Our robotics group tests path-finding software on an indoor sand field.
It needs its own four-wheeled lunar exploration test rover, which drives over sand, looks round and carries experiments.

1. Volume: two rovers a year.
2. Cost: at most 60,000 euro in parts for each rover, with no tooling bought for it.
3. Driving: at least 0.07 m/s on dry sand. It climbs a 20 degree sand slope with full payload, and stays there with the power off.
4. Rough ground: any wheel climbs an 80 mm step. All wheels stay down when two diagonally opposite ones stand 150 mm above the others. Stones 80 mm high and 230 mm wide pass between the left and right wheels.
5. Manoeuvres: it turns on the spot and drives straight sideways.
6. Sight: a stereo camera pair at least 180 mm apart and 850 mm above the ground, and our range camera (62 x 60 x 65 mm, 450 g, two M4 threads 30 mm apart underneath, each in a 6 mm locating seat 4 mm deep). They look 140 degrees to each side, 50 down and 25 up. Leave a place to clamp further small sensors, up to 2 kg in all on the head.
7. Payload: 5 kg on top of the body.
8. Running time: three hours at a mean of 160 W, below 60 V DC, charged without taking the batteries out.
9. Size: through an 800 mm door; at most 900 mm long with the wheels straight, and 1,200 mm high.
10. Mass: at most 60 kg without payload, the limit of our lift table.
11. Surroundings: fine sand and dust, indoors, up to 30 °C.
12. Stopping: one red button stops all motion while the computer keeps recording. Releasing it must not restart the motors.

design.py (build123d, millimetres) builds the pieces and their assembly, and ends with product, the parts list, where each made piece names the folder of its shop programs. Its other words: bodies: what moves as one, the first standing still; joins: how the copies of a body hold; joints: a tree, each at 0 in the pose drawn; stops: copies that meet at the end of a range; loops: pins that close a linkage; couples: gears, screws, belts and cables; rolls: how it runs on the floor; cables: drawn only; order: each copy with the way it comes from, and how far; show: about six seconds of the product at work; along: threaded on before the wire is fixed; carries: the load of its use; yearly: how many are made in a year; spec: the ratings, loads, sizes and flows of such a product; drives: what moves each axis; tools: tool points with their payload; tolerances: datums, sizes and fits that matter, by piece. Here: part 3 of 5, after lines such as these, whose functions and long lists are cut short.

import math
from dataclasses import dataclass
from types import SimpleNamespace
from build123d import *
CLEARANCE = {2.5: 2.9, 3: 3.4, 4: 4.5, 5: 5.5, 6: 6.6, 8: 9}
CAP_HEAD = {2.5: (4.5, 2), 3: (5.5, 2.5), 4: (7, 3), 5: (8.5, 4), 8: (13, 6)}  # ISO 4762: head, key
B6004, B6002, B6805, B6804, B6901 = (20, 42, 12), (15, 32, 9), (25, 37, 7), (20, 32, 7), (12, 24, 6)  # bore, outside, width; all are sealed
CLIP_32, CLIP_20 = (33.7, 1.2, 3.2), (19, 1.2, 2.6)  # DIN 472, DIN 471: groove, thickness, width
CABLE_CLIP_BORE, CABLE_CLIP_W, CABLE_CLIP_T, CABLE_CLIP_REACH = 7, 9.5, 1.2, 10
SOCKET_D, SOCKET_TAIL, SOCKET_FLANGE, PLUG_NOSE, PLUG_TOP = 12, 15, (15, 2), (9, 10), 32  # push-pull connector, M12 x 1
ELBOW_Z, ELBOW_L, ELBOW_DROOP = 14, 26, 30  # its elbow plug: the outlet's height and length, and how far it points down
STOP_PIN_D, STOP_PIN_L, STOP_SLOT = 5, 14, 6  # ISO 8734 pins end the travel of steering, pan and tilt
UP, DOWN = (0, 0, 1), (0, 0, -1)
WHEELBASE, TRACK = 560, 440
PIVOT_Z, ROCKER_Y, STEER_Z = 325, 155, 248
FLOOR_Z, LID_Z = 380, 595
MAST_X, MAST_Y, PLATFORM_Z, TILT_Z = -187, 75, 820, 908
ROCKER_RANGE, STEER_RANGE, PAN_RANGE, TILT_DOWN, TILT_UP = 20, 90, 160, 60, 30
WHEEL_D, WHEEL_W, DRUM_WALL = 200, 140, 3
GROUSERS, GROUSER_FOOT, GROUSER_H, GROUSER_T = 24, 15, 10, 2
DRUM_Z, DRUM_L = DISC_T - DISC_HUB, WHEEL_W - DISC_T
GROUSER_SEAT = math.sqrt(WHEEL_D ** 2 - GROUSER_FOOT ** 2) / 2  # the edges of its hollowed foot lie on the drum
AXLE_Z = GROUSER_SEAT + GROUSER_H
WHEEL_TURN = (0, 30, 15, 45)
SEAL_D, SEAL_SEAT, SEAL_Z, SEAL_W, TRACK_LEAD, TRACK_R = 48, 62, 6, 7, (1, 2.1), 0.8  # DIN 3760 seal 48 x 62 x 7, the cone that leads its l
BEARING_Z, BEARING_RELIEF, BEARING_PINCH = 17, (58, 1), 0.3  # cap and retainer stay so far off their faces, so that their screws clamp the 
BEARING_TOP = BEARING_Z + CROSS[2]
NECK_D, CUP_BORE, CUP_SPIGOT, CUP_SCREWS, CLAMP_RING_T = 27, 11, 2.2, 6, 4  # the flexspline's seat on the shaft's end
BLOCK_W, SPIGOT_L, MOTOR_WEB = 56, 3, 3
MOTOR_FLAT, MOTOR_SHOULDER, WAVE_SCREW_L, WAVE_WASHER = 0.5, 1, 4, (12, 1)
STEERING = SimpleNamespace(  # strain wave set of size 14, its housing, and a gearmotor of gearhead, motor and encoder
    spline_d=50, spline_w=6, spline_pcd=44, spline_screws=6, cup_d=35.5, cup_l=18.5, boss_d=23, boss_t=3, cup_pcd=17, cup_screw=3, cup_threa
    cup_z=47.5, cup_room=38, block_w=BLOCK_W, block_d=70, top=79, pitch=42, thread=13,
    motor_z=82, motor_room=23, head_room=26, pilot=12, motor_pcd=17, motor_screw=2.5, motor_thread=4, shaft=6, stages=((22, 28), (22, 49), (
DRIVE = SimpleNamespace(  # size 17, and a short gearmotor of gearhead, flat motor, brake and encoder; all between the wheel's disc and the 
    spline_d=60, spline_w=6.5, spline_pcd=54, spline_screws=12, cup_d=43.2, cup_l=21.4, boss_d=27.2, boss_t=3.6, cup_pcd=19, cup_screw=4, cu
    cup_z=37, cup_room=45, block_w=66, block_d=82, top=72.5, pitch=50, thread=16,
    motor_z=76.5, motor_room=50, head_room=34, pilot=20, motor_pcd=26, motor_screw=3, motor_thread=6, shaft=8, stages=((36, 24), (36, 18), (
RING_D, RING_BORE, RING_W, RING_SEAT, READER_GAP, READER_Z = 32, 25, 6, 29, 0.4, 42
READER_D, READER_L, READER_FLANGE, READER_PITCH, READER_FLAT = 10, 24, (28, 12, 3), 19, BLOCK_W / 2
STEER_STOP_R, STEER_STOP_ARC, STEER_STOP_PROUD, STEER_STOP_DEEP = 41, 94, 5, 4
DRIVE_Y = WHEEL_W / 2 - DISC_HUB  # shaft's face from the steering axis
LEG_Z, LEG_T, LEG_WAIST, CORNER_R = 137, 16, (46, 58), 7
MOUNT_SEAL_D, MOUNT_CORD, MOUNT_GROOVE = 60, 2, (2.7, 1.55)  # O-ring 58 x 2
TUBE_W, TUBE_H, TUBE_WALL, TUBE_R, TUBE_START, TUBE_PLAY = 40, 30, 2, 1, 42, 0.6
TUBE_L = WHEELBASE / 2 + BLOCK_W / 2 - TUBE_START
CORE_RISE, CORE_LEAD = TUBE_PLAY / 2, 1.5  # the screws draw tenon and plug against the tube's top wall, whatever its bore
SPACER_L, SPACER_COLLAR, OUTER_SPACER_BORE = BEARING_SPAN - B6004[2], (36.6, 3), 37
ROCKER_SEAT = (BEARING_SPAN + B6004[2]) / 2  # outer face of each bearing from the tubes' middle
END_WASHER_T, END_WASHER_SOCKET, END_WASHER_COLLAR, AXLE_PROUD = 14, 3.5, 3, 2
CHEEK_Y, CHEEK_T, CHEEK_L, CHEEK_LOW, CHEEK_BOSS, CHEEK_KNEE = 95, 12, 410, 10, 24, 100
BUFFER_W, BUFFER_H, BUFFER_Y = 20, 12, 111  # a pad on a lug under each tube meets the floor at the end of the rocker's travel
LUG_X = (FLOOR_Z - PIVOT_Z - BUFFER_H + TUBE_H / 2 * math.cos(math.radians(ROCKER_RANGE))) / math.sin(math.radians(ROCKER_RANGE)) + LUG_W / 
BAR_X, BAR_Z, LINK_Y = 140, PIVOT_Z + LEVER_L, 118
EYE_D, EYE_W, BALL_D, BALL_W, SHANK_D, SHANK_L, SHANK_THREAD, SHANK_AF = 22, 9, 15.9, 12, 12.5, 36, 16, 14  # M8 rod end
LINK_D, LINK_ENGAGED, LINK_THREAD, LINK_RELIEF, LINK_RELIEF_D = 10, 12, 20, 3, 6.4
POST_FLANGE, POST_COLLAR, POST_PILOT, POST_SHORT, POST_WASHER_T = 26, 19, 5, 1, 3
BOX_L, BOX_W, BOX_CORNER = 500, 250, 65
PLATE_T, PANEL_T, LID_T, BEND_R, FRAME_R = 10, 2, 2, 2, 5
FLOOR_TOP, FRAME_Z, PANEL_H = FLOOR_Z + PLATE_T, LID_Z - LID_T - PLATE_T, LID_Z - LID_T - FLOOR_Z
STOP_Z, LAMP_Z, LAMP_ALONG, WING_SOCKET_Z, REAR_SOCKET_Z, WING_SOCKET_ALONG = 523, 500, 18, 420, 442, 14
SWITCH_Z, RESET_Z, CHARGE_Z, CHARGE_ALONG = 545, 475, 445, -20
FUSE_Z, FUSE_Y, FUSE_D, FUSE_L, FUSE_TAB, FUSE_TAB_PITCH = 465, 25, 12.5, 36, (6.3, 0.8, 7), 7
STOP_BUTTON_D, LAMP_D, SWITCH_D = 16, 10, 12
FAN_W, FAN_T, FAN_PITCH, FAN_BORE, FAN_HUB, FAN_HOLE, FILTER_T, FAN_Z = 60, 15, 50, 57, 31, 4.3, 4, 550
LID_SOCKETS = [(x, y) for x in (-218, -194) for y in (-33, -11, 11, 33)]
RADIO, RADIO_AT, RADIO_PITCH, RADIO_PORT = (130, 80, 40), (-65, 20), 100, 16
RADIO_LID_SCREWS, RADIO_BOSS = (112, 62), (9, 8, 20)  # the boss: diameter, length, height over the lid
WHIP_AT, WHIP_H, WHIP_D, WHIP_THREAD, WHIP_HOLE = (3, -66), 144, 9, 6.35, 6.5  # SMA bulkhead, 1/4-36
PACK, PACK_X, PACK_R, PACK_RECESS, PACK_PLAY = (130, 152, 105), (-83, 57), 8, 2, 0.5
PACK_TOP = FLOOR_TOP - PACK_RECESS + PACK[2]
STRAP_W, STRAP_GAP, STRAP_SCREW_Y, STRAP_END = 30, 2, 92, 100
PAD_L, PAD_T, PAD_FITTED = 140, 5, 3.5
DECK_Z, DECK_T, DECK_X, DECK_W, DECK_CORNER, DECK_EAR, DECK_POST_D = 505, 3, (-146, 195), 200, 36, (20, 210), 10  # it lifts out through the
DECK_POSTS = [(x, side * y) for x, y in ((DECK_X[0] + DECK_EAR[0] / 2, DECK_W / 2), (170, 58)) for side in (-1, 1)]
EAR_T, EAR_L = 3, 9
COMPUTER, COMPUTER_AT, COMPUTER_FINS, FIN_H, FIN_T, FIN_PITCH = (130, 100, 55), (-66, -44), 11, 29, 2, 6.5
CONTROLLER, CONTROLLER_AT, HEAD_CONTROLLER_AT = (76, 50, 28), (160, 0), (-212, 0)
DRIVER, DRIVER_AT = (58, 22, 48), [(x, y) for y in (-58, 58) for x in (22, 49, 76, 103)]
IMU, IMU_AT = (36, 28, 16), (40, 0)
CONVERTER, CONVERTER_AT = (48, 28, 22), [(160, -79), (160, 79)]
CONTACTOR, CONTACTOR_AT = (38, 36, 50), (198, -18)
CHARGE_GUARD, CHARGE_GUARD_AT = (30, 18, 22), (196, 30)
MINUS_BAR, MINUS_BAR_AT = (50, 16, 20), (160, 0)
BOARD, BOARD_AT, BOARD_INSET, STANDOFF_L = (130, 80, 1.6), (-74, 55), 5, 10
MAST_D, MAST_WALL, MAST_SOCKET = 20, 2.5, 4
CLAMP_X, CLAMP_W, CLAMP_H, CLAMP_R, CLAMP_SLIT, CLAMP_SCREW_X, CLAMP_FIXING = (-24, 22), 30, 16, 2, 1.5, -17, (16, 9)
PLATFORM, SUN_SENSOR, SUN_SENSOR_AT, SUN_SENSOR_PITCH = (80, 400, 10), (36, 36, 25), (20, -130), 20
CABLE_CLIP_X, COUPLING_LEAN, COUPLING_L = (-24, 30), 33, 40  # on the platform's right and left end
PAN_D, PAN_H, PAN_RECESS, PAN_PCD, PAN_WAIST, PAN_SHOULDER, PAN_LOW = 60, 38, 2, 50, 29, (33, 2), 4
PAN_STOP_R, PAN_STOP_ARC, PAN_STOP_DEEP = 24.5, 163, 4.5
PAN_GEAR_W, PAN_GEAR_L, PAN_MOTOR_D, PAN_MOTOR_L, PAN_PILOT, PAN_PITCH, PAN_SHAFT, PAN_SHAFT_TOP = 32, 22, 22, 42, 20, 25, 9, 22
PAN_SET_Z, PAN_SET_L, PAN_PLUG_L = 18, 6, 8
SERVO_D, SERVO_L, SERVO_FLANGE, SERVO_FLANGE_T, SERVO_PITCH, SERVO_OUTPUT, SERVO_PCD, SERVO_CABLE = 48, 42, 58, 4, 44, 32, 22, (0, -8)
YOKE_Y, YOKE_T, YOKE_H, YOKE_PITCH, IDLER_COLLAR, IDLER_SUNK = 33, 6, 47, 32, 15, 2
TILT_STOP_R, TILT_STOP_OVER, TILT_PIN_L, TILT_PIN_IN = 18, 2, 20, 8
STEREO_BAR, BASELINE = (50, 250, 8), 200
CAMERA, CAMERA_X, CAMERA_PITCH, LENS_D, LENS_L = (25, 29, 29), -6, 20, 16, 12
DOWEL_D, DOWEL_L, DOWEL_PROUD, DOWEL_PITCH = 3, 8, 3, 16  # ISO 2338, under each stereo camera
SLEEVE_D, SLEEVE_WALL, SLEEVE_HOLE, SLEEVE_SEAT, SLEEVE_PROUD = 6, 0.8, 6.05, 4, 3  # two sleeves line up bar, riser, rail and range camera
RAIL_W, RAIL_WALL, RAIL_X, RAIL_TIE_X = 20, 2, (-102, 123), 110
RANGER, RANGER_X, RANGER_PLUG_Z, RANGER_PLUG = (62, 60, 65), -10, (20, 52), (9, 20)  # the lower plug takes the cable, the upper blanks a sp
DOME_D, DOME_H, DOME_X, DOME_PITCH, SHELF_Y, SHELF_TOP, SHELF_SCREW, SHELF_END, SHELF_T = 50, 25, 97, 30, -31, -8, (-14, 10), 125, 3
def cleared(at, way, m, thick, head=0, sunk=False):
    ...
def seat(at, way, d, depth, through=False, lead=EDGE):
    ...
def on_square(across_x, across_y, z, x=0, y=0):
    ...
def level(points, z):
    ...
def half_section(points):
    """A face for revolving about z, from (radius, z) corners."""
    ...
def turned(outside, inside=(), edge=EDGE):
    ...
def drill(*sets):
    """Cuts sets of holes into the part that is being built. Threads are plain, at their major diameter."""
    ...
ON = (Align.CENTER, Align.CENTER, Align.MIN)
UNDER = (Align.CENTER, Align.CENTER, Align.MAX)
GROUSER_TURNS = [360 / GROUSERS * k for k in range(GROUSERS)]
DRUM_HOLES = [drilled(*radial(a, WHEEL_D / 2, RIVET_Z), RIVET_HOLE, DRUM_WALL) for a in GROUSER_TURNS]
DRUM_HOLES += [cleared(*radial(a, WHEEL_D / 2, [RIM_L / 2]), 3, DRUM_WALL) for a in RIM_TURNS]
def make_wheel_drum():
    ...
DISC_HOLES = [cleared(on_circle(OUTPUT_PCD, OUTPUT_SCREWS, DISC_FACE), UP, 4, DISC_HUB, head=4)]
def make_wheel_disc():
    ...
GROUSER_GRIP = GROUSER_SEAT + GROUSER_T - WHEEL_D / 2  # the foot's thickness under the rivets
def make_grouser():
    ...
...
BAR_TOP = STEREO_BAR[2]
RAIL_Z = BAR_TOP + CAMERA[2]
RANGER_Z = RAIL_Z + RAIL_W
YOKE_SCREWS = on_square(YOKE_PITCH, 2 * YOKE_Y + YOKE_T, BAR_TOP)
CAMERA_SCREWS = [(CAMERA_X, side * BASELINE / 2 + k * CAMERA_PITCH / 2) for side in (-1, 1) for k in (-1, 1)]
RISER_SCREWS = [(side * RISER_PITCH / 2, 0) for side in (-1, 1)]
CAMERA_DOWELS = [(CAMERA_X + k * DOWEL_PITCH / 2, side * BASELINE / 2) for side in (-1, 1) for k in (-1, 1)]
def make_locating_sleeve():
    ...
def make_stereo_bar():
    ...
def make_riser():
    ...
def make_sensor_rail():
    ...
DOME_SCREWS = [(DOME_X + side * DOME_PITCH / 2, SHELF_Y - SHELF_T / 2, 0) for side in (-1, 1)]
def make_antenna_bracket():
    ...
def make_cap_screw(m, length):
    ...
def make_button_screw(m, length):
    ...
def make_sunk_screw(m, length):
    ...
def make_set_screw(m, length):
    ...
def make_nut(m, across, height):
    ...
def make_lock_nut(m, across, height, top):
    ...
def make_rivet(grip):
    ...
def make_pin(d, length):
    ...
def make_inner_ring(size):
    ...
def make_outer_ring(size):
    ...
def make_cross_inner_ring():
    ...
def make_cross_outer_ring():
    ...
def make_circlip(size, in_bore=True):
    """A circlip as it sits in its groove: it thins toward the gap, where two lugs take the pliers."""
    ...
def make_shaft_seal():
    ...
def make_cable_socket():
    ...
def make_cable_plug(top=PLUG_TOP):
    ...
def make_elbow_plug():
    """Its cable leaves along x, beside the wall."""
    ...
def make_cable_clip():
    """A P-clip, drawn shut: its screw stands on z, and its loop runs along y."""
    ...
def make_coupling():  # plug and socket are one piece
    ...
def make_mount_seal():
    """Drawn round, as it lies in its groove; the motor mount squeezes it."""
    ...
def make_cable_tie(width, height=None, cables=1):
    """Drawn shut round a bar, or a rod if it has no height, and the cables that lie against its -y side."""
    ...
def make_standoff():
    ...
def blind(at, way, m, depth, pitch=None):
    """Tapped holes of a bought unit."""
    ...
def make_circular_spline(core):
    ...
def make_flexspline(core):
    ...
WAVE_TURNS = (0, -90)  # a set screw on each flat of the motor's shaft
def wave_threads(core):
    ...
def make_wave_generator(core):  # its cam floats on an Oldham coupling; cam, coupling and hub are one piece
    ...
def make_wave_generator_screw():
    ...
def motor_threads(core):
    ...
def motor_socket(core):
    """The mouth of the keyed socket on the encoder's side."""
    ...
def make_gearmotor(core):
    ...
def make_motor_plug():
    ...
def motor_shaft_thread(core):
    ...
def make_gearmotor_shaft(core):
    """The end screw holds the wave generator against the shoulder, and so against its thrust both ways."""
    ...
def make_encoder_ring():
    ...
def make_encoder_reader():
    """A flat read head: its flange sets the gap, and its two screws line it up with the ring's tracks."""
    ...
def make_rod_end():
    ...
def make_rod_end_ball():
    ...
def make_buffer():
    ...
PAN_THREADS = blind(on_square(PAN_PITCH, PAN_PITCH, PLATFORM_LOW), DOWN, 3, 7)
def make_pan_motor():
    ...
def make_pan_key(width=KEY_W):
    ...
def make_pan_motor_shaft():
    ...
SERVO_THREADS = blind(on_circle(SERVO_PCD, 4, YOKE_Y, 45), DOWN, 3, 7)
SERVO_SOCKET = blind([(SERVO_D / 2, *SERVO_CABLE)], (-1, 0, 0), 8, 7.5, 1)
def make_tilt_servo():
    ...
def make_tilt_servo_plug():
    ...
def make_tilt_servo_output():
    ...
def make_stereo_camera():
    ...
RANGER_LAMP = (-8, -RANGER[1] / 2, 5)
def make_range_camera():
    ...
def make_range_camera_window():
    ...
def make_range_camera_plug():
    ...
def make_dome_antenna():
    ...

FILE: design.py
SUN_THREADS = blind([(0, side * SUN_SENSOR_PITCH / 2, 0) for side in (-1, 1)], UP, 3, 7.5)


def make_sun_sensor():
    with BuildPart() as sensor:
        Box(*SUN_SENSOR, align=ON)
        chamfer(sensor.edges().group_by(Axis.Z)[-1], 6)
        drill(SUN_THREADS, seat([(0, 0, SUN_SENSOR[2])], DOWN, 10, 3, lead=2))
    return sensor.part


RADIO_THREADS = blind([(side * RADIO_PITCH / 2, 0, 0) for side in (-1, 1)], UP, 3, 7.5)


def make_radio():
    with BuildPart() as radio:
        with BuildSketch():
            RectangleRounded(*RADIO[:2], 6)
        extrude(amount=RADIO[2])
        fillet(radio.edges().group_by(Axis.Z)[-1], 4)
        Cylinder(RADIO_PORT / 2, 10, align=UNDER)  # socket through the lid
        with Locations(*on_square(*RADIO_LID_SCREWS, RADIO[2])):
            Cylinder(CAP_HEAD[3][0] / 2, 2, align=ON)  # screw heads of its lid
        with Locations(Plane((-RADIO[0] / 2, 0, RADIO_BOSS[2]), z_dir=(-1, 0, 0)).location, Plane((0, -RADIO[1] / 2, RADIO_BOSS[2]), z_dir=(0, -1, 0)).location):
            Cylinder(RADIO_BOSS[0] / 2, RADIO_BOSS[1], align=ON)  # capped spare sockets
        drill(RADIO_THREADS)
    return radio.part


def make_whip_antenna():
    with BuildPart() as whip:
        revolve(half_section([(0, -10), (WHIP_THREAD / 2, -10), (WHIP_THREAD / 2, 0), (6, 0), (6, 18), (WHIP_D / 2, 22), (WHIP_D / 2 - 1, WHIP_H - 2), (2, WHIP_H), (0, WHIP_H)]), Axis.Z)
    return whip.part


def make_stop_button():
    with BuildPart() as body:
        revolve(turned([(STOP_BUTTON_D, -9.5, 0), (20, 0, 5)]), Axis.Z)
        drill(seat([(0, 0, 5)], DOWN, 13.4, 5, lead=0))
    return body.part


def make_stop_button_head():
    with BuildPart() as head:
        revolve(turned([(13.1, 4.2, 13), (30, 13, 27)], edge=0), Axis.Z)
        fillet(head.edges().group_by(Axis.Z)[-1], 7)
    return head.part


def make_stop_button_nut():
    with BuildPart() as nut:
        with BuildSketch(Plane.XY.offset(-2)):
            Circle(10)
            Circle(STOP_BUTTON_D / 2, mode=Mode.SUBTRACT)
            with PolarLocations(10, 12):
                Circle(1, mode=Mode.SUBTRACT)
        extrude(amount=-4)
    return nut.part


def make_stop_button_contacts():
    with BuildPart() as contacts:
        with Locations((0, 0, -9.5)):
            Box(20, 20, 18.5, align=UNDER)
        with Locations(*on_square(9, 13, -28)):
            Box(2.8, 0.5, 6, align=UNDER)
    return contacts.part


def make_pilot_lamp():
    with BuildPart() as lamp:
        revolve(turned([(LAMP_D, -20, 0), (LAMP_D + 2, 0, 2)]), Axis.Z)
        Cylinder(LAMP_D / 2 - 1, 5, align=ON)
        fillet(lamp.edges().group_by(Axis.Z)[-1], 2.5)
    return lamp.part


def make_main_switch():
    with BuildPart() as switch:
        revolve(turned([(SWITCH_D, -PANEL_T - 1, 9), (5, 9, 26)]), Axis.Z)
        with Locations((0, 0, -PANEL_T)):
            Box(18, 30, 22, align=UNDER)
    return switch.part


def make_fuse_holder():
    with BuildPart() as holder:
        revolve(turned([(FUSE_D - 2, -FUSE_L, -14), (FUSE_D, -14, 0), (17, 0, 3), (14, 3, 14)]), Axis.Z)
        with Locations((0, 0, -FUSE_L)):
            with GridLocations(0, FUSE_TAB_PITCH, 1, 2):
                Box(*FUSE_TAB, align=UNDER)
    return holder.part


def make_reset_button():
    with BuildPart() as button:
        revolve(turned([(SWITCH_D, -20, 0), (SWITCH_D + 3, 0, 2), (SWITCH_D - 3, 2, 4)]), Axis.Z)
    return button.part


def make_fan():  # it blows toward +z, past its strut; frame and rotor are one piece
    with BuildPart() as fan:
        with BuildSketch():
            RectangleRounded(FAN_W, FAN_W, 4)
            Circle(FAN_BORE / 2, mode=Mode.SUBTRACT)
            with GridLocations(FAN_PITCH, FAN_PITCH, 2, 2):
                Circle(FAN_HOLE / 2, mode=Mode.SUBTRACT)
        extrude(amount=-FAN_T)
        Box(FAN_W - 2, 4, 2, align=UNDER)
        Cylinder(FAN_HUB / 2, FAN_T - 1, align=UNDER)
        with Locations((0, 0, -FAN_T / 2 - 1)):
            with PolarLocations((FAN_HUB + FAN_BORE) / 4 - 1.5, 7):
                Box((FAN_BORE - FAN_HUB) / 2, 14, 1, rotation=(40, 0, 0))
    return fan.part


def make_fan_filter():
    with BuildPart() as guard:
        with BuildSketch():
            RectangleRounded(FAN_W, FAN_W, 4)
            with GridLocations(6, 0, 7, 1):
                Rectangle(4, FAN_PITCH - 8, mode=Mode.SUBTRACT)
        extrude(amount=FILTER_T)
        drill(cleared(on_square(FAN_PITCH, FAN_PITCH, FILTER_T), DOWN, 4, FILTER_T))
    return guard.part

def make_battery_pack():
    with BuildPart() as pack:
        with BuildSketch():
            RectangleRounded(*PACK[:2], PACK_R)
        extrude(amount=PACK[2])
        chamfer(pack.edges().group_by(Axis.Z)[0], 0.5)
        with Locations((PACK[0] / 4 + 5, PACK[1] / 2, PACK[2] - 20)):
            Box(18, 12, 10)  # keyed power socket
    return pack.part


def make_battery_pad():
    with BuildPart() as pad:
        Box(STRAP_W, PAD_L, PAD_T, align=UNDER)  # drawn free; the strap squeezes it
    return pad.part


def make_unit(size, fins=0, screws=1):
    """A cased module with a flange at each end, a row of keyed sockets on top and, if it runs warm, fins."""
    length, width, height = size
    with BuildPart() as unit:
        Box(length, width, height - 4, align=ON)
        fillet(unit.edges().filter_by(Axis.Z), 2)
        Box(length + 2 * EAR_L, width - 4, EAR_T, align=ON)
        with Locations((0, 0, height - 4)):
            with GridLocations(length * 0.7, 0, 2, 1):
                Box(length * 0.16, width * 0.6, 4, align=ON)
            if fins:
                with GridLocations(0, (width - 10) / (fins - 1), 1, fins):
                    Box(length * 0.45, 2, 4, align=ON)
        with GridLocations(length + EAR_L, width - 2 * EAR_L if screws > 1 else 0, 2, screws):
            Hole(CLEARANCE[3] / 2)
    return unit.part


def make_computer():
    """Its fins run across the box, with the stream of the intake fan."""
    _, width, height = COMPUTER
    with BuildPart() as computer:
        add(make_unit(COMPUTER, screws=2))
        with Locations((0, 0, height - FIN_H)):
            with GridLocations(FIN_PITCH, 0, COMPUTER_FINS - 1, 1):
                Box(FIN_PITCH - FIN_T, width, FIN_H, align=ON, mode=Mode.SUBTRACT)
    return computer.part


# ======== Where things stand
def facing(point, way):
    """The place of a screw or fitting whose shank runs along way."""
    return Plane(point, z_dir=-Vector(way)).location


def screws_in(holes, frames=(Pos(),), lift=0):
    """A screw in each hole of a set, in each frame: on its counterbore's floor, or lift above its mouth."""
    sunk = holes.counterbore[1] if holes.counterbore else 0
    return [frame * facing(Vector(p) + Vector(holes.way) * (sunk - lift), holes.way) for frame in frames for p in holes.at]


def stacked(frames, *heights):
    return [frame * Pos(0, 0, z) for frame in frames for z in heights]


def spots(points, way, frame=Pos()):
    return [frame * facing(p, way) for p in points]


def wing(end, side, along, z, inset=0):
    (point,), way = on_wing(end, side, along, z, inset)
    return Plane(point, x_dir=Vector(way).cross(Vector(UP)), z_dir=-Vector(way)).location


def reader(side, z):
    return Plane((0, side * (RING_D / 2 + READER_GAP), z), x_dir=(1, 0, 0), z_dir=(0, side, 0)).location


def wave_screws(core):
    return [Rot(0, 0, turn) * facing((core.shaft / 2 - MOTOR_FLAT + WAVE_SCREW_L, 0, spline_z(core) + core.set_z), (-1, 0, 0)) for turn in WAVE_TURNS]


LYING = Rot(90, 0, 0)  # z to the left, y up
KINGPINS = [Pos(end * WHEELBASE / 2, side * TRACK / 2, 0) * Rot(0, 0, 90 - 90 * side) for end, side in CORNERS]  # y outward
STEERS = stacked(KINGPINS, STEER_Z)
DRIVES = [frame * Pos(0, DRIVE_Y, AXLE_Z) * LYING for frame in KINGPINS]
WHEELS = [frame * Rot(0, 0, turn) for frame, turn in zip(DRIVES, WHEEL_TURN)]
HOUSINGS, OUTPUTS = DRIVES + STEERS, WHEELS + STEERS  # the eight joint cores: fixed and turning side
CORES = [DRIVE] * len(DRIVES) + [STEERING] * len(STEERS)
ROCKERS = [Pos(0, side * ROCKER_Y, PIVOT_Z) * Rot(0, 0, 90 + 90 * side) * LYING for side in (-1, 1)]  # z outward
TUBES = [Pos(end * TUBE_START, side * ROCKER_Y, PIVOT_Z) * Rot(0, 0, 90 - 90 * end) for end, side in CORNERS]
LUGS = [Plane((end * LUG_X, side * (ROCKER_Y + TUBE_W / 2), PIVOT_Z - TUBE_H / 2), x_dir=(side, 0, 0), z_dir=(0, -side, 0)).location for end, side in CORNERS]
LUG_HANDS = [end * side for end, side in CORNERS]
LUG_PLATES = [lug * Pos(0, TUBE_H, 0) for lug in LUGS]
BUFFERS = [lug * Pos(0, -LUG_DROP / 2, ROCKER_Y + TUBE_W / 2 - BUFFER_Y) * Rot(0, 0, -hand * ROCKER_RANGE) * Rot(-90, 0, 0) for lug, hand in zip(LUGS, LUG_HANDS)]
LINKS = [Pos(0, side * LINK_Y, BAR_Z) for side in (-1, 1)]
BAR, FLOOR, FRAME, DECK = Pos(BAR_X, 0, BAR_Z), Pos(0, 0, FLOOR_Z), Pos(0, 0, FRAME_Z), Pos(0, 0, DECK_Z)
HALF_TURNS = [Rot(0, 0, 180), Pos()]  # front and rear, or left and right
PAN, TILT, HEAD = Pos(MAST_X, 0, PLATFORM_Z), Pos(MAST_X, 0, TILT_Z) * LYING, Pos(MAST_X, 0, TILT_Z + YOKE_H)
RANGER_AT = HEAD * Pos(RANGER_X, 0, RANGER_Z)
CLAMP_Z = (LID_Z, PLATFORM_Z + PLATFORM_LOW - CLAMP_H)
CLAMPS = [Pos(x, y, z + CLAMP_H * (y > 0)) * Rot(180 * (y > 0), 0, 0) for z in CLAMP_Z for x, y in MAST_AT]  # screw heads outward
READERS = [frame * reader(1, READER_Z) for frame in STEERS] + [frame * reader(-1, ROCKER_RING_Z + RING_W / 2) for frame in ROCKERS]
WING_SOCKETS = [wing(end, side, WING_SOCKET_ALONG, z) * Rot(0, 0, 90 + end * side * (90 + ELBOW_DROOP))  # keyed so that each elbow points down and away from the rocker
                for z, corners in ((WING_SOCKET_Z, CORNERS), (REAR_SOCKET_Z, CORNERS[1::2])) for end, side in corners]
TOP_SOCKETS, UNDER_SOCKETS = [Pos(x, y, LID_Z) for x, y in LID_SOCKETS], spots(FLOOR_SOCKETS, UP, FLOOR)
MOUNT_SOCKETS = screws_in(MOUNT_SOCKET, DRIVES)
SOCKET_WALLS = [(WING_SOCKETS, PANEL_T), (TOP_SOCKETS, LID_T), (UNDER_SOCKETS, PLATE_T)]
WALL_SOCKETS = [at for frames, _ in SOCKET_WALLS for at in frames]
CONNECTORS = {"Cable socket": WALL_SOCKETS + MOUNT_SOCKETS, "Socket nut": WALL_SOCKETS, "Cable plug": TOP_SOCKETS + UNDER_SOCKETS + MOUNT_SOCKETS, "Elbow plug": WING_SOCKETS}
CABLE_CLIPS = [PAN * Plane(holes.at[0], x_dir=toward_loop, z_dir=-Vector(holes.way)).location
               for holes, toward_loop in zip(PLATFORM_CLIP_HOLES, (Vector(-1, 0, 0), Vector(DOWN).rotate(Axis.Y, COUPLING_LEAN)))]
CLIP_LOOPS = [clip * Pos(CABLE_CLIP_REACH, 0, CABLE_CLIP_BORE / 2 + CABLE_CLIP_T) * Rot(-90, 0, 0) for clip in CABLE_CLIPS]  # z along the cable
STOP_AT, LAMP_AT = wing(1, -1, 0, STOP_Z), wing(-1, -1, LAMP_ALONG, LAMP_Z)
SWITCH_AT, RESET_AT = wing(1, 1, 0, SWITCH_Z), wing(1, 1, 0, RESET_Z)
CHARGE_AT = wing(1, 1, CHARGE_ALONG, CHARGE_Z)
FUSES = [Pos(BOX_L / 2, side * FUSE_Y, FUSE_Z) * Rot(0, 90, 0) for side in (1, -1)]  # main and motor fuse
FANS = [Pos(*INTAKE_AT, FAN_Z) * Rot(-90, 0, 0), Pos(*EXHAUST_AT, FAN_Z) * Rot(0, 90, 0)]
TUBE_TIE_X, LEG_TIE_Z, MOTOR_TIE_Z = (228, 115), 224, 390  # the inner tie is on the front tubes only
TUBE_TIES = [(c, TUBE_TIE_X[0]) for c in range(4)] + [(c, TUBE_TIE_X[1]) for c in (0, 2)]  # corner, distance from the pivot
DECK_TOP, ACROSS = DECK_Z + DECK_T, Rot(0, 0, 90)
BOARD_Z = DECK_TOP + STANDOFF_L
NUT_SOCKET, NUT_M8 = (SOCKET_D, 15, 3), (8, 13, 4)  # thread, across flats, height

if __name__ == "__main__":
    cap, button, sunk = make_cap_screw, make_button_screw, make_sunk_screw

    def each(places, piece):
        return [place * piece for place in places]

    assembly = Compound(children=[
        FLOOR * make_floor(),  # Floor-1
        *each([Pos(x, y, FLOOR_TOP) * Rot(0, 0, 0 if y > 0 else 180) for x, y, _ in FRAME_POSTS], make_frame_post()),  # Frame post
        *each(spots(FRAME_POSTS, UP, FLOOR) + spots(level(FRAME_POSTS, PLATE_T), DOWN, FRAME), sunk(5, 20)),  # Frame screw
        FRAME * make_top_frame(),  # Top frame-1
        FLOOR * HALF_TURNS[0] * make_front_panel(),  # Front panel-1
        FLOOR * make_rear_panel(),  # Rear panel-1
        FLOOR * HALF_TURNS[0] * make_side_panel(),  # Side panel-1
        FLOOR * make_intake_panel(),  # Intake panel-1
        *each([at for holes in PLATE_EDGE_HOLES for at in screws_in(holes, [FLOOR, FRAME], PANEL_T)], button(3, 8)),  # End panel screw, thread lock
        *each(screws_in(SIDE_HOLES[0], [FLOOR * turn for turn in HALF_TURNS]), button(3, 8)),  # Side panel screw, thread lock
        Pos(0, 0, LID_Z - LID_T) * make_lid(),  # Lid-1
        Pos(0, 0, LID_Z - LID_T) * make_front_lid(),  # Front lid-1
        *each(spots(level(LID_SCREWS + FRONT_LID_SCREWS, LID_Z), DOWN), button(3, 8)),  # Lid screw, thread lock
        *each(spots(level(PAYLOAD_SCREWS, LID_Z), DOWN), button(5, 12)),  # Payload screw
        *each(CONNECTORS["Cable socket"], make_cable_socket()),  # Cable socket
        *each([at for frames, wall in SOCKET_WALLS for at in stacked(frames, -wall - NUT_SOCKET[2])], make_nut(*NUT_SOCKET)),  # Socket nut
        *each(CONNECTORS["Cable plug"], make_cable_plug()),  # Cable plug
        *each(CONNECTORS["Elbow plug"], make_elbow_plug()),  # Elbow plug
        STOP_AT * make_stop_button(),  # Emergency stop button-1
        STOP_AT * make_stop_button_head(),  # Emergency stop head-1
        STOP_AT * make_stop_button_contacts(),  # Emergency stop contacts-1
        STOP_AT * Pos(0, 0, 2 - PANEL_T) * make_stop_button_nut(),  # Emergency stop nut-1
        LAMP_AT * make_pilot_lamp(),  # Status lamp-1
        LAMP_AT * Pos(0, 0, -PANEL_T - 2) * make_nut(LAMP_D, 13, 2),  # Status lamp nut-1
        SWITCH_AT * make_main_switch(),  # Main switch-1
        RESET_AT * make_reset_button(),  # Reset button-1
        *each([SWITCH_AT, RESET_AT * Pos(0, 0, -PANEL_T - 2.5)], make_nut(SWITCH_D, 15, 2.5)),  # Switch nut
        CHARGE_AT * make_cable_socket(),  # Charging socket-1
        CHARGE_AT * Pos(0, 0, -PANEL_T - NUT_SOCKET[2]) * make_nut(*NUT_SOCKET),  # Charging socket nut-1
        CHARGE_AT * make_cable_plug(12),  # Charging socket cap-1
        FUSES[0] * make_fuse_holder(),  # Main fuse-1
        FUSES[1] * make_fuse_holder(),  # Motor fuse-1
        *each(stacked(FUSES, -PANEL_T - 3), make_nut(FUSE_D, 16, 3)),  # Fuse holder nut
        *each([FANS[0] * Pos(0, 0, -PANEL_T - FAN_T) * Rot(180, 0, 0), FANS[1] * Pos(0, 0, -PANEL_T)], make_fan()),  # Fan
        *each(FANS, make_fan_filter()),  # Fan filter
        *each([at for fan in FANS for at in spots(on_square(FAN_PITCH, FAN_PITCH, FILTER_T), DOWN, fan)], button(4, 25)),  # Fan screw, thread lock
        *each([at for fan in FANS for at in spots(on_square(FAN_PITCH, FAN_PITCH, -PANEL_T - FAN_T), UP, fan)], make_nut(4, 7, 3.2)),  # Fan nut
        Pos(*RADIO_AT, LID_Z) * make_radio(),  # Radio-1
        *each(spots(level(RADIO_SCREWS, LID_Z - LID_T), UP), button(3, 8)),  # Radio screw, thread lock
        Pos(*WHIP_AT, LID_Z) * make_whip_antenna(),  # Whip antenna-1
        Pos(*WHIP_AT, LID_Z - LID_T - 2) * make_nut(WHIP_THREAD, 9, 2),  # Whip antenna nut-1

        *each([Pos(x, 0, FLOOR_TOP - PACK_RECESS) for x in PACK_X], make_battery_pack()),  # Battery pack
        *each([Pos(x - STRAP_W / 2, 0, FLOOR_TOP) * ACROSS * LYING for x in PACK_X], make_battery_strap()),  # Battery strap
        *each([Pos(x, 0, PACK_TOP + PAD_FITTED) for x in PACK_X], make_battery_pad()),  # Battery pad
        *each(screws_in(FLOOR_STRAP_HOLES, [FLOOR], PANEL_T), button(4, 10)),  # Strap screw, thread lock
        Pos(*HEAD_CONTROLLER_AT, FLOOR_TOP) * ACROSS * make_unit(CONTROLLER),  # Head controller-1
        Pos(*CONTACTOR_AT, FLOOR_TOP) * ACROSS * make_unit(CONTACTOR),  # Contactor-1
        Pos(*CHARGE_GUARD_AT, FLOOR_TOP) * make_unit(CHARGE_GUARD),  # Charge guard-1
        Pos(*MINUS_BAR_AT, FLOOR_TOP) * ACROSS * make_unit(MINUS_BAR),  # Minus bar-1
        Pos(*CONVERTER_AT[0], FLOOR_TOP) * make_unit(CONVERTER, 4),  # Computer converter-1
        Pos(*CONVERTER_AT[1], FLOOR_TOP) * make_unit(CONVERTER, 4),  # Sensor converter-1
        *each(spots(level(FLOOR_UNIT_SCREWS, FLOOR_TOP + EAR_T), DOWN), cap(3, 10)),  # Floor unit screw
        *each([Pos(x, y, FLOOR_TOP) for x, y in DECK_POSTS], make_deck_post()),  # Deck post
        *each(spots(level(DECK_POSTS, FLOOR_Z), UP), sunk(4, 20)),  # Deck post screw
        DECK * make_deck(),  # Deck-1
        *each(spots(level(DECK_POSTS, DECK_TOP), DOWN), cap(4, 12)),  # Deck screw, thread lock
        Pos(*COMPUTER_AT, DECK_TOP) * make_computer(),  # Navigation computer-1
        Pos(*CONTROLLER_AT, DECK_TOP) * ACROSS * make_unit(CONTROLLER),  # Motion controller-1
        Pos(*IMU_AT, DECK_TOP) * make_unit(IMU),  # Inertial unit-1
        *each([Pos(*at, DECK_TOP) * ACROSS for at in DRIVER_AT], make_unit(DRIVER, 3)),  # Motor driver
        *each(spots(level(DECK_UNIT_SCREWS, DECK_TOP + EAR_T), DOWN), cap(3, 6)),  # Deck unit screw
        *each([Pos(x, y, DECK_TOP) for x, y, _ in BOARD_SCREWS], make_standoff()),  # Board standoff
        Pos(*BOARD_AT, BOARD_Z) * make_power_board(),  # Power board-1
        *each(spots(level(BOARD_SCREWS, BOARD_Z + BOARD[2]), DOWN), cap(3, 6)),  # Board screw

        *each([Pos(0, y, PIVOT_Z) * LYING for y in (-AXLE_SHOULDER, CHEEK_Y)], make_chassis_cheek()),  # Chassis cheek
        *each(screws_in(FLOOR_CHEEK_HOLES, [FLOOR]), sunk(5, 20)),  # Cheek screw
        Pos(0, 0, PIVOT_Z) * LYING * make_rocker_axle(),  # Rocker axle-1
        *each(stacked(ROCKERS, CHEEK_Y - ROCKER_Y), make_axle_spacer()),  # Axle spacer
        *each(stacked(ROCKERS, -ROCKER_SEAT, SPACER_L / 2), make_inner_ring(B6004)),  # Rocker bearing inner ring
        *each(stacked(ROCKERS, -ROCKER_SEAT, SPACER_L / 2), make_outer_ring(B6004)),  # Rocker bearing outer ring
        *each(stacked(ROCKERS, -SPACER_L / 2), make_inner_spacer()),  # Inner spacer
        *each(stacked(ROCKERS, -SPACER_L / 2), make_outer_spacer()),  # Outer spacer
        *each(stacked(ROCKERS, ROCKER_SEAT), make_end_washer()),  # End washer
        *each(stacked(ROCKERS, ROCKER_SEAT + END_WASHER_T), sunk(8, 25)),  # Axle screw, thread lock
        *each(ROCKERS, make_rocker_hub()),  # Rocker hub
        *each(ROCKERS, make_rocker_cap()),  # Rocker cap
        *each(screws_in(CAP_HOLES, ROCKERS), cap(3, 16)),  # Cap screw
        *each(TUBES, make_rocker_tube()),  # Rocker tube
        *each(screws_in(TUBE_HOLES[1], TUBES), button(5, 12)),  # Tube screw, thread lock
        *each([tube * Pos(TUBE_L - BLOCK_W / 2, 0, CORE_RISE) for tube in TUBES], make_rocker_plug()),  # Rocker plug
        *each(STEERS, make_rocker_node()),  # Rocker node
        *each(screws_in(NODE_HOLES[1], STEERS), cap(5, 35)),  # Node screw
        *each(screws_in(NODE_HOLES[0], STEERS), cap(5, 45)),  # Steering housing screw
        *each([lug for lug, hand in zip(LUGS, LUG_HANDS) if hand > 0], make_stop_lug()),  # Stop lug
        *each([lug for lug, hand in zip(LUGS, LUG_HANDS) if hand < 0], make_mirrored_stop_lug()),  # Mirrored stop lug
        *each(LUG_PLATES, make_lug_plate()),  # Lug plate
        *each(screws_in(LUG_PLATE_HOLES, LUG_PLATES), cap(5, 50)),  # Lug screw, thread lock
        *each(BUFFERS, make_buffer()),  # Rocker stop buffer

        BAR * make_differential_post(),  # Differential post-1
        BAR * make_differential_bar(),  # Differential bar-1
        *each(stacked([BAR], BAR_CLIP_Z, BAR_CLIP_Z + B6002[2]), make_inner_ring(B6002)),  # Bar bearing inner ring
        *each(stacked([BAR], BAR_CLIP_Z, BAR_CLIP_Z + B6002[2]), make_outer_ring(B6002)),  # Bar bearing outer ring
        BAR * Pos(0, 0, BAR_CLIP_Z - CLIP_32[1]) * make_circlip(CLIP_32),  # Bar circlip-1
        BAR * Pos(0, 0, BAR_CLIP_Z - POST_WASHER_T) * make_post_washer(),  # Post washer-1
        BAR * facing((0, 0, BAR_CLIP_Z - POST_WASHER_T), UP) * cap(8, 50),  # Post bolt-1
        Pos(BAR_X, 0, FLOOR_TOP) * make_lock_nut(8, 13, 6.8, 9.2),  # Post nut-1
        *each([link * Pos(SHANK_L - LINK_ENGAGED, 0, 0) * Rot(0, 90, 0) for link in LINKS], make_link_rod()),  # Link rod
        *each([link * Rot(0, -90, 0) for link in LINKS], make_rod_end()),  # Right-hand rod end
        *each([link * Pos(BAR_X, 0, 0) * Rot(0, 90, 0) for link in LINKS], make_rod_end()),  # Left-hand rod end
        *each(LINKS, make_rod_end_ball()),  # Right-hand rod end ball
        *each([link * Pos(BAR_X, 0, 0) for link in LINKS], make_rod_end_ball()),  # Left-hand rod end ball
        *each([link * Pos(SHANK_L, 0, 0) * Rot(0, 90, 0) for link in LINKS], make_nut(*NUT_M8)),  # Right-hand jam nut
        *each([link * Pos(BAR_X - SHANK_L, 0, 0) * Rot(0, -90, 0) for link in LINKS], make_nut(*NUT_M8)),  # Left-hand jam nut
        *each([link * facing((x, way * side * BALL_W / 2, 0), (0, -way * side, 0)) for x, way in ((0, 1), (BAR_X, -1)) for link, side in zip(LINKS, (-1, 1))], make_ball_spacer()),  # Ball spacer
        *each([link * facing((x, -way * side * BALL_W / 2, 0), (0, way * side, 0)) for x, way in ((0, 1), (BAR_X, -1)) for link, side in zip(LINKS, (-1, 1))], cap(8, 40)),  # Link screw, thread lock

        *each(DRIVES, make_drive_housing()),  # Drive housing
        *each(STEERS, make_steering_housing()),  # Steering housing
        *each(stacked(HOUSINGS, BEARING_Z), make_cross_inner_ring()),  # Joint bearing inner ring
        *each(stacked(HOUSINGS, BEARING_Z), make_cross_outer_ring()),  # Joint bearing outer ring
        *each(DRIVES, make_drive_bearing_cap()),  # Drive bearing cap
        *each(STEERS, make_bearing_cap()),  # Bearing cap
        *each(screws_in(NOSE_HOLES, HOUSINGS), cap(3, 12)),  # Bearing cap screw, thread lock
        *each(stacked(HOUSINGS, SEAL_Z), make_shaft_seal()),  # Shaft seal
        *each(WHEELS, make_drive_output_shaft()),  # Drive output shaft
        *each(STEERS, make_output_shaft()),  # Output shaft
        *each(stacked(OUTPUTS, BEARING_TOP), make_bearing_retainer()),  # Bearing retainer
        *each(screws_in(RETAINER_HOLES, stacked(OUTPUTS, BEARING_TOP)), cap(3, 12)),  # Retainer screw, thread lock
        *each(stacked(WHEELS, spline_z(DRIVE)), make_flexspline(DRIVE)),  # Drive flexspline
        *each(stacked(STEERS, spline_z(STEERING)), make_flexspline(STEERING)),  # Flexspline
        *each(stacked(WHEELS, DRIVE.cup_z + DRIVE.boss_t), make_drive_clamp_ring()),  # Drive clamp ring
        *each(stacked(STEERS, STEERING.cup_z + STEERING.boss_t), make_clamp_ring()),  # Clamp ring
        *each(screws_in(cup_threads(DRIVE), WHEELS, DRIVE.boss_t + CLAMP_RING_T), cap(4, 16)),  # Drive flexspline screw, thread lock
        *each(screws_in(cup_threads(STEERING), STEERS, STEERING.boss_t + CLAMP_RING_T), cap(3, 12)),  # Flexspline screw, thread lock
        *each(stacked(DRIVES, spline_z(DRIVE)), make_circular_spline(DRIVE)),  # Drive circular spline
        *each(stacked(STEERS, spline_z(STEERING)), make_circular_spline(STEERING)),  # Circular spline
        *each(screws_in(housing_holes(DRIVE)[0], DRIVES, DRIVE.spline_w), cap(3, 12)),  # Drive circular spline screw
        *each(screws_in(housing_holes(STEERING)[0], STEERS, STEERING.spline_w), cap(3, 12)),  # Circular spline screw
        *each(stacked(DRIVES, spline_z(DRIVE)), make_wave_generator(DRIVE)),  # Drive wave generator
        *each(stacked(STEERS, spline_z(STEERING)), make_wave_generator(STEERING)),  # Wave generator
        *each([frame * at for frame, core in zip(HOUSINGS, CORES) for at in wave_screws(core)], make_set_screw(3, WAVE_SCREW_L)),  # Wave generator set screw, thread lock
        *each([frame * facing((0, 0, spline_z(core) - WAVE_WASHER[1]), UP) for frame, core in zip(HOUSINGS, CORES)], make_wave_generator_screw()),  # Wave generator end screw, thread lock
        *each(DRIVES, make_gearmotor(DRIVE)),  # Drive gearmotor
        *each(DRIVES, make_gearmotor_shaft(DRIVE)),  # Drive gearmotor shaft
        *each([frame * Pos(motor_socket(DRIVE)) for frame in DRIVES], make_motor_plug()),  # Drive gearmotor plug
        *each(screws_in(motor_seat(DRIVE)[2], DRIVES), cap(3, 8)),  # Drive gearmotor screw
        *each(STEERS, make_gearmotor(STEERING)),  # Steering gearmotor
        *each(STEERS, make_gearmotor_shaft(STEERING)),  # Steering gearmotor shaft
        *each([frame * Pos(motor_socket(STEERING)) for frame in STEERS], make_motor_plug()),  # Steering gearmotor plug
        *each(screws_in(motor_seat(STEERING)[2], STEERS), cap(2.5, 6)),  # Gearmotor screw
        *each(stacked(STEERS, RING_Z) + stacked(ROCKERS, ROCKER_RING_Z), make_encoder_ring()),  # Encoder ring
        *each(READERS, make_encoder_reader()),  # Encoder reader
        *each(screws_in(READER_HOLES[1], STEERS, READER_FLANGE[2]) + screws_in(CAP_READER_HOLES[1], ROCKERS, READER_FLANGE[2]), cap(3, 8)),  # Reader screw, thread lock
        *each([frame * Pos(0, -STEER_STOP_R, STEER_STOP_PROUD - STOP_PIN_L) for frame in STEERS], make_pin(STOP_PIN_D, STOP_PIN_L)),  # Steering stop pin

        *each(STEERS, make_bracket_arm()),  # Bracket arm
        *each(DRIVES, make_bracket_leg()),  # Bracket leg
        *each(screws_in(ARM_LEG_HOLES, STEERS), cap(5, 20)),  # Leg screw

        *each(screws_in(DISC_HOLES[0], WHEELS) + screws_in(ARM_SHAFT_HOLES, STEERS), cap(4, 12)),  # Output screw, thread lock
        *each(DRIVES, make_motor_mount()),  # Motor mount
        *each(screws_in(LEG_HOLES, DRIVES), cap(5, 90)),  # Drive housing screw
        *each(stacked(DRIVES, LEG_Z + MOUNT_GROOVE[1] - MOUNT_CORD / 2), make_mount_seal()),  # Mount seal
        *each([Pos(CORNERS[c][0] * x, CORNERS[c][1] * ROCKER_Y, PIVOT_Z) * Rot(0, 0, 90 * CORNERS[c][1]) * LYING for c, x in TUBE_TIES], make_cable_tie(TUBE_W, TUBE_H, 2)),  # Rocker cable tie
        *each([frame * Pos(0, LEG_TIE_Z - AXLE_Z, LEG_Z + LEG_T / 2) * Rot(-90, 0, 0) for frame in DRIVES], make_cable_tie(BLOCK_W, LEG_T)),  # Leg cable tie
        *each([frame * HALF_TURNS[0] for frame in stacked(KINGPINS, MOTOR_TIE_Z)], make_cable_tie(STEERING.stages[1][0])),  # Motor cable tie
        *each(WHEELS, make_wheel_disc()),  # Wheel disc
        *each(stacked(WHEELS, DRUM_Z), make_wheel_drum()),  # Wheel drum
        *each([at for wheel in stacked(WHEELS, DRUM_Z) for holes in DRUM_HOLES[GROUSERS:] for at in screws_in(holes, [wheel])], button(3, 8)),  # Drum screw, thread lock
        *each([wheel * Rot(0, 0, turn) * Pos(GROUSER_SEAT, -GROUSER_FOOT / 2, DRUM_Z) for wheel in WHEELS for turn in GROUSER_TURNS], make_grouser()),  # Grouser
        *each([at for wheel in stacked(WHEELS, DRUM_Z) for holes in DRUM_HOLES[:GROUSERS] for at in screws_in(holes, [wheel], GROUSER_GRIP)], make_rivet(DRUM_WALL + GROUSER_GRIP)),  # Grouser rivet

        *each([Pos(x, y, FLOOR_TOP - MAST_SOCKET) for x, y in MAST_AT], make_mast_post()),  # Mast post
        *each(CLAMPS, make_mast_clamp()),  # Mast clamp
        *each(screws_in(CLAMP_JAW_HOLES[0], CLAMPS), cap(4, 25)),  # Clamp screw
        *each(spots(level(FRAME_CLAMP_SCREWS, CLAMP_Z[0] + CLAMP_H), DOWN) + spots(level(FRAME_CLAMP_SCREWS, CLAMP_Z[1]), UP), cap(4, 25)),  # Clamp fixing screw
        PAN * make_mast_platform(),  # Mast platform-1
        *each(CABLE_CLIPS, make_cable_clip()),  # Cable clip
        *each(stacked(CABLE_CLIPS, 2 * CABLE_CLIP_T), button(4, 10)),  # Clip screw
        CLIP_LOOPS[1] * make_coupling(),  # Sun sensor coupling-1
        PAN * Pos(*SUN_SENSOR_AT) * make_sun_sensor(),  # Sun sensor-1
        *each(spots(level(SUN_SENSOR_SCREWS, PLATFORM_LOW), UP, PAN), cap(3, 16)),  # Sun sensor screw
        PAN * make_pan_motor(),  # Pan gearmotor-1
        PAN * make_pan_motor_shaft(),  # Pan gearmotor shaft-1
        PAN * make_pan_key(),  # Pan key-1
        *each(screws_in(PAN_MOTOR_HOLES, [PAN]), cap(3, 10)),  # Pan motor screw
        PAN * make_pan_housing(),  # Pan housing-1
        *each(screws_in(PAN_HOLES, [PAN], PLATFORM[2] - PAN_RECESS), cap(4, 16)),  # Pan housing screw
        PAN * Pos(0, 0, PAN_HIGH) * make_inner_ring(B6805),  # Pan bearing inner ring-1
        PAN * Pos(0, 0, PAN_HIGH) * make_outer_ring(B6805),  # Pan bearing outer ring-1
        PAN * Pos(0, 0, PAN_LOW) * make_inner_ring(B6804),  # Lower pan bearing inner ring-1
        PAN * Pos(0, 0, PAN_LOW) * make_outer_ring(B6804),  # Lower pan bearing outer ring-1
        PAN * make_pan_spindle(),  # Pan spindle-1
        PAN * Pos(0, 0, PAN_LOW - CLIP_20[1]) * make_circlip(CLIP_20, False),  # Pan circlip-1
        PAN * Pos(PAN_STOP_R, 0, TABLE_TOP - STOP_PIN_L) * make_pin(STOP_PIN_D, STOP_PIN_L),  # Pan stop pin-1
        PAN * facing((0, PAN_SHAFT / 2 + PAN_SET_L, PAN_SET_Z), (0, -1, 0)) * make_set_screw(4, PAN_SET_L),  # Pan set screw, thread lock-1
        *each(screws_in(PAN_ACCESS, [PAN], -0.5), make_set_screw(6, PAN_PLUG_L)),  # Pan access plug, thread lock
        *each(screws_in(TABLE_HOLES, [PAN]), cap(4, 12)),  # Table screw
        TILT * make_tilt_housing(),  # Tilt housing-1
        TILT * Pos(0, TILT_STOP_R, IDLER_Z + TILT_PIN_IN - TILT_PIN_L) * make_pin(STOP_PIN_D, TILT_PIN_L),  # Tilt stop pin-1
        TILT * make_tilt_servo(),  # Tilt servo-1
        TILT * make_tilt_servo_output(),  # Tilt servo output-1
        *each(screws_in(SERVO_SOCKET, [TILT]), make_tilt_servo_plug()),  # Tilt servo plug
        *each(screws_in(TILT_SERVO_HOLES, [TILT], SERVO_FLANGE_T), button(3, 10)),  # Tilt servo screw
        TILT * Pos(0, 0, IDLER_BEARING_Z) * make_inner_ring(B6901),  # Tilt bearing inner ring-1
        TILT * Pos(0, 0, IDLER_BEARING_Z) * make_outer_ring(B6901),  # Tilt bearing outer ring-1
        TILT * Pos(0, 0, YOKE_Y) * make_drive_cheek(),  # Drive cheek-1
        TILT * Pos(0, 0, -YOKE_Y - YOKE_T) * make_idler_cheek(),  # Idler cheek-1
        *each(screws_in(SERVO_THREADS, [TILT], YOKE_T), cap(3, 12)),  # Drive cheek screw
        TILT * Pos(0, 0, -DOME_D / 2) * make_antenna_bracket(),  # Antenna bracket-1
        *each(screws_in(TILT_BACK_HOLES[0], [TILT], SHELF_T) + spots(DOME_SCREWS, (0, 1, 0), TILT), button(3, 8)),  # Antenna screw
        Pos(MAST_X + DOME_X, 0, TILT_Z + SHELF_Y + SHELF_T / 2) * make_dome_antenna(),  # Satellite antenna-1
        HEAD * make_stereo_bar(),  # Stereo bar-1
        *each(spots(YOKE_SCREWS, DOWN, HEAD), cap(3, 16)),  # Stereo bar screw
        *each([HEAD * Pos(x, y, BAR_TOP + DOWEL_PROUD - DOWEL_L) for x, y in CAMERA_DOWELS], make_pin(DOWEL_D, DOWEL_L)),  # Camera dowel
        *each([HEAD * Pos(CAMERA_X, side * BASELINE / 2, BAR_TOP) for side in (-1, 1)], make_stereo_camera()),  # Stereo camera
        *each(spots(level(CAMERA_SCREWS, 0), UP, HEAD), cap(3, 12)),  # Camera screw
        HEAD * Pos(0, 0, BAR_TOP) * make_riser(),  # Riser-1
        HEAD * Pos(0, 0, RAIL_Z + RAIL_W / 2) * make_sensor_rail(),  # Sensor rail-1
        *each([HEAD * Pos(x, y, BAR_TOP - SLEEVE_SEAT) for x, y in RISER_SCREWS], make_locating_sleeve()),  # Locating sleeve
        HEAD * Plane((RAIL_TIE_X, 0, RAIL_Z + RAIL_W / 2), x_dir=(0, 1, 0), z_dir=(-1, 0, 0)).location * make_cable_tie(RAIL_W, RAIL_W),  # Rail cable tie-1
        RANGER_AT * make_range_camera(),  # Range camera-1
        RANGER_AT * make_range_camera_window(),  # Range camera window-1
        RANGER_AT * facing(Vector(RANGER_LAMP) + Vector(0, 2, 0), (0, 1, 0)) * make_pin(5, 3),  # Range camera indicator lens-1
        *each(spots([(RANGER[0] / 2, 0, z) for z in RANGER_PLUG_Z], (-1, 0, 0), RANGER_AT), make_range_camera_plug()),  # Range camera plug
        *each(spots(level(RISER_SCREWS, 0), UP, HEAD), cap(4, 70)),  # Rail screw
    ])


# ======== The product
ALU, SHEET, STAINLESS = "aluminium 6061-T6", "aluminium 5052-H32", "stainless steel 303"
BLACK, PALE, BRIGHT, PAINT = "#232326 anodised aluminium", "#b4b2ad anodised aluminium", "stainless steel", "#24252b paint"
MADE = [
    (ALU, PALE, ["Wheel disc", "Bracket arm", "Bracket leg", "Mast platform", "Frame post", "Deck post", "Top frame", "Deck"]),
    (ALU, "#77767a anodised aluminium", ["Wheel drum"]),
    ("aluminium 6063-T6", "#8e8d8c anodised aluminium", ["Grouser"]),
    (ALU, BLACK, ["Drive housing", "Steering housing", "Drive bearing cap", "Bearing cap", "Motor mount", "Rocker node", "Rocker plug", "Rocker tube", "Rocker hub", "Rocker cap",
                  "Stop lug", "Mirrored stop lug", "Lug plate", "Chassis cheek", "Differential bar", "Floor",
                  "Mast post", "Mast clamp", "Pan housing", "Pan spindle", "Tilt housing", "Drive cheek", "Idler cheek", "Stereo bar", "Riser", "Sensor rail"]),
    (STAINLESS, BRIGHT, ["Clamp ring", "Drive clamp ring", "Inner spacer", "Outer spacer", "Rocker axle", "Axle spacer", "End washer",
                         "Differential post", "Post washer", "Link rod"]),
    ("stainless steel 420", BRIGHT, ["Output shaft", "Drive output shaft", "Bearing retainer"]),
    ("stainless steel 304", BRIGHT, ["Locating sleeve"]),
    ("alloy steel 42CrMo4", "zinc steel", ["Ball spacer"]),
    (SHEET, PAINT, ["Front panel", "Rear panel", "Side panel", "Intake panel", "Lid", "Front lid", "Antenna bracket"]),
    (SHEET, "aluminium", ["Battery strap"]),
    ("FR4", "green plastic", ["Power board"]),
]
STANDARD = {
    "ISO4762 M2.5x6": ["Gearmotor screw"], "ISO4762 M3x6": ["Deck unit screw", "Board screw"], "ISO4762 M3x8": ["Drive gearmotor screw", "Reader screw, thread lock"], "ISO4762 M3x10": ["Floor unit screw", "Pan motor screw"],
    "ISO4762 M3x12": ["Circular spline screw", "Drive circular spline screw", "Flexspline screw, thread lock", "Bearing cap screw, thread lock", "Retainer screw, thread lock", "Drive cheek screw", "Camera screw"],
    "ISO4762 M3x16": ["Cap screw", "Sun sensor screw", "Stereo bar screw"],
    "ISO4762 M4x12": ["Deck screw, thread lock", "Output screw, thread lock", "Table screw"], "ISO4762 M4x16": ["Pan housing screw", "Drive flexspline screw, thread lock"], "ISO4762 M4x25": ["Clamp screw", "Clamp fixing screw"], "ISO4762 M4x70": ["Rail screw"],
    "ISO4762 M5x20": ["Leg screw"], "ISO4762 M5x35": ["Node screw"], "ISO4762 M5x45": ["Steering housing screw"], "ISO4762 M5x50": ["Lug screw, thread lock"], "ISO4762 M5x90": ["Drive housing screw"],
    "ISO4762 M8x40": ["Link screw, thread lock"], "ISO4762 M8x50": ["Post bolt"],
    "ISO7380 M3x8": ["End panel screw, thread lock", "Side panel screw, thread lock", "Lid screw, thread lock", "Radio screw, thread lock", "Drum screw, thread lock", "Antenna screw"],
    "ISO7380 M3x10": ["Tilt servo screw"], "ISO7380 M4x10": ["Strap screw, thread lock", "Clip screw"], "ISO7380 M4x25": ["Fan screw, thread lock"], "ISO7380 M5x12": ["Tube screw, thread lock", "Payload screw"],
    "ISO10642 M4x20": ["Deck post screw"], "ISO10642 M5x20": ["Frame screw", "Cheek screw"], "ISO10642 M8x25": ["Axle screw, thread lock"],
    "ISO4026 M3x4": ["Wave generator set screw, thread lock"], "ISO4026 M4x6": ["Pan set screw, thread lock"], "ISO4026 M6x8": ["Pan access plug, thread lock"],
    "ISO4032 M4": ["Fan nut"], "ISO7040 M8": ["Post nut"], "ISO4035 M8": ["Right-hand jam nut"], "ISO2338 3x8": ["Camera dowel"], "RIVET 3x4.7": ["Grouser rivet"],
    "ORING 58x2": ["Mount seal"], "BEARING 6004": ["Rocker bearing inner ring", "Rocker bearing outer ring"],
    "BEARING 6002": ["Bar bearing inner ring", "Bar bearing outer ring"], "BEARING 6805": ["Pan bearing inner ring", "Pan bearing outer ring"],
    "BEARING 6804": ["Lower pan bearing inner ring", "Lower pan bearing outer ring"], "BEARING 6901": ["Tilt bearing inner ring", "Tilt bearing outer ring"],
}


def thread(male, d, pitch, low, high, **more):
    return {"male": male, "d": d, "pitch": pitch, "from": [0, 0, low], "to": [0, 0, high], **more}


def threads(*sets):
    return [{"male": False, "d": holes.d, "pitch": holes.pitch, "from": list(p), "to": list(Vector(p) + Vector(holes.way) * holes.thread)} for holes in sets for p in holes.at]


def unit(name, material, finish, grams, *tapped_at):
    return {"bought": name, "material": material, "finish": finish, "grams": grams, **({"threads": list(tapped_at)} if tapped_at else {})}


STRAIN_WAVE = "strain wave reducer, cup component set 14 with Oldham hub, 100 to 1, 7.8 N m"
DRIVE_WAVE = "strain wave reducer, cup component set 17 with Oldham hub, 100 to 1, 24 N m, output boss supplied with six 4.5 mm holes"
JOINT_BEARING = "crossed roller bearing 40 x 65 x 10, split outer ring, preloaded, 10.6 kN"
DRIVE_UNIT = "planetary gear motor 36 mm with flat brushless motor, 24 V 25 W, 8 to 1, 750 rpm, 0.24 N m, power-off brake 0.03 N m on the motor, 500-line encoder"
STEER_UNIT = "planetary gear motor 22 mm, DC 24 V 14 W, 15 to 1, 400 rpm, 0.2 N m, 500-line encoder, suppressed"
PAN_UNIT = "servo gear motor 32 mm, 24 V 10 W, 100 to 1, 2.4 N m, absolute encoder"
TILT_UNIT = "flat servo actuator 48 mm, 24 V 15 W, 100 to 1, 3.5 N m, absolute encoder and brake"
ENCODER = "magnetic encoder ring 32 and flanged read head, absolute 12 bit"
CONNECTOR = "push-pull connector M12 x 1, panel socket with nut, and straight or elbow cable plug, keyed, sealed, 12 poles, 3 A"
CHARGE_UNIT = "push-pull charging socket M12 x 1 with nut and blanking cap, keyed, 2 poles, 10 A"
STOP_UNIT = "emergency stop button 16 mm, 30 mm head, twist release, 2 NC"
RANGE_UNIT = "time-of-flight range camera 12 V 8 W"
RIGHT_END, LEFT_END = "female rod end M8, right-hand, bore 8, 10 kN", "female rod end M8, left-hand, bore 8, 10 kN"
LAMP_UNIT, WHIP_UNIT = "panel indicator lamp 10 mm, LED, 24 V DC, green", "whip antenna 2.4 GHz on an SMA bulkhead"
BOUGHT = {
    "Joint bearing inner ring": unit(JOINT_BEARING, "bearing steel", "ground steel", 67),
    "Joint bearing outer ring": unit(JOINT_BEARING, "bearing steel", "ground steel", 93),
    "Circular spline": unit(STRAIN_WAVE, "cast iron", "grey steel", 45),
    "Flexspline": unit(STRAIN_WAVE, "alloy steel", "bright steel", 18),
    "Wave generator": unit(STRAIN_WAVE, "bearing steel", "bright steel", 27, *threads(*wave_threads(STEERING))),
    "Drive circular spline": unit(DRIVE_WAVE, "cast iron", "grey steel", 75),
    "Drive flexspline": unit(DRIVE_WAVE, "alloy steel", "bright steel", 30),
    "Drive wave generator": unit(DRIVE_WAVE, "bearing steel", "bright steel", 45, *threads(*wave_threads(DRIVE))),
    "Wave generator end screw, thread lock": unit("socket cap screw M3 x 6 with captive washer 12 x 1", "steel", "blackened steel", 1.6, thread(True, 3, 0.5, -6, -WAVE_WASHER[1])),
    "Drive gearmotor": unit(DRIVE_UNIT, "steel", "blackened steel", 280, *threads(motor_threads(DRIVE))),
    "Drive gearmotor shaft": unit(DRIVE_UNIT, "steel C45", "steel", 11, *threads(motor_shaft_thread(DRIVE))),
    "Drive gearmotor plug": unit(DRIVE_UNIT, "pa6", "black plastic", 0.7),
    "Steering gearmotor": unit(STEER_UNIT, "steel", "blackened steel", 160, *threads(motor_threads(STEERING))),
    "Steering gearmotor shaft": unit(STEER_UNIT, "steel C45", "steel", 6, *threads(motor_shaft_thread(STEERING))),
    "Steering gearmotor plug": unit(STEER_UNIT, "pa6", "black plastic", 0.7),
    "Pan gearmotor": unit(PAN_UNIT, "steel", "blackened steel", 220, *threads(PAN_THREADS)),
    "Pan gearmotor shaft": unit(PAN_UNIT, "steel C45", "steel", 18),
    "Pan key": unit("parallel key DIN 6885 A 3 x 3 x 12", "steel C45", "steel", 0.8),
    "Tilt servo": unit(TILT_UNIT, "aluminium and steel", BLACK, 340, *threads(SERVO_SOCKET)),
    "Tilt servo plug": unit("cable plug M8, 8 poles, screw-locked", "brass and TPU", "black plastic", 6, thread(True, 8, 1, -6, 0)),
    "Tilt servo output": unit(TILT_UNIT, "steel", "steel", 80, *threads(SERVO_THREADS)),
    "Encoder ring": unit(ENCODER, "stainless steel", "grey steel", 13),
    "Encoder reader": unit(ENCODER, "aluminium, potted", "nickel", 7),
    **{name: unit(f"hardened dowel pin 5 m6 x {length}, steel, ISO 8734", "hardened steel, 60 HRC", "ground steel", grams)
       for name, length, grams in (("Steering stop pin", STOP_PIN_L, 2.1), ("Pan stop pin", STOP_PIN_L, 2.1), ("Tilt stop pin", TILT_PIN_L, 3.1))},
    "Shaft seal": unit("rotary shaft seal 48 x 62 x 7, type AS, nbr", "rubber", "black rubber", 17),
    "Bar circlip": unit("bore circlip DIN 472 32 x 1.2, groove 33.7 x 1.3", "spring steel", "blackened spring steel", 2.2),
    "Pan circlip": unit("shaft circlip DIN 471 20 x 1.2, groove 19 x 1.3", "spring steel", "blackened spring steel", 1.3),
    "Right-hand rod end": unit(RIGHT_END, "zinc steel", "zinc steel", 33, thread(False, 8, 1.25, -SHANK_L, SHANK_THREAD - SHANK_L, hand="right")),
    "Right-hand rod end ball": unit(RIGHT_END, "bearing steel", "chrome", 10),
    "Left-hand rod end": unit(LEFT_END, "zinc steel", "zinc steel", 33, thread(False, 8, 1.25, -SHANK_L, SHANK_THREAD - SHANK_L, hand="left")),
    "Left-hand rod end ball": unit(LEFT_END, "bearing steel", "chrome", 10),
    "Left-hand jam nut": unit("thin nut ISO 4035 M8, left-hand", "zinc steel", "zinc steel", 3, thread(False, 8, 1.25, 0, NUT_M8[2], hand="left")),
    "Rocker stop buffer": unit("polyurethane pad 20 x 20 x 12, 90 Shore A", "polyurethane rubber", "black rubber", 5.7),
    "Cable socket": unit(CONNECTOR, "brass, nickel-plated", "nickel", 9, thread(True, SOCKET_D, 1, -SOCKET_TAIL, 0)),
    "Socket nut": unit(CONNECTOR, "brass, nickel-plated", "nickel", 2, thread(False, SOCKET_D, 1, 0, NUT_SOCKET[2])),
    "Cable plug": unit(CONNECTOR, "brass and TPU", "black plastic", 12),
    "Elbow plug": unit(CONNECTOR, "brass and TPU", "black plastic", 16),
    "Cable clip": unit("P-clip for 7 mm, nylon", "pa66", "black plastic", 0.6),
    "Sun sensor coupling": unit("in-line connector 7 mm, plug and socket, keyed, 3 poles", "brass and TPU", "black plastic", 4),
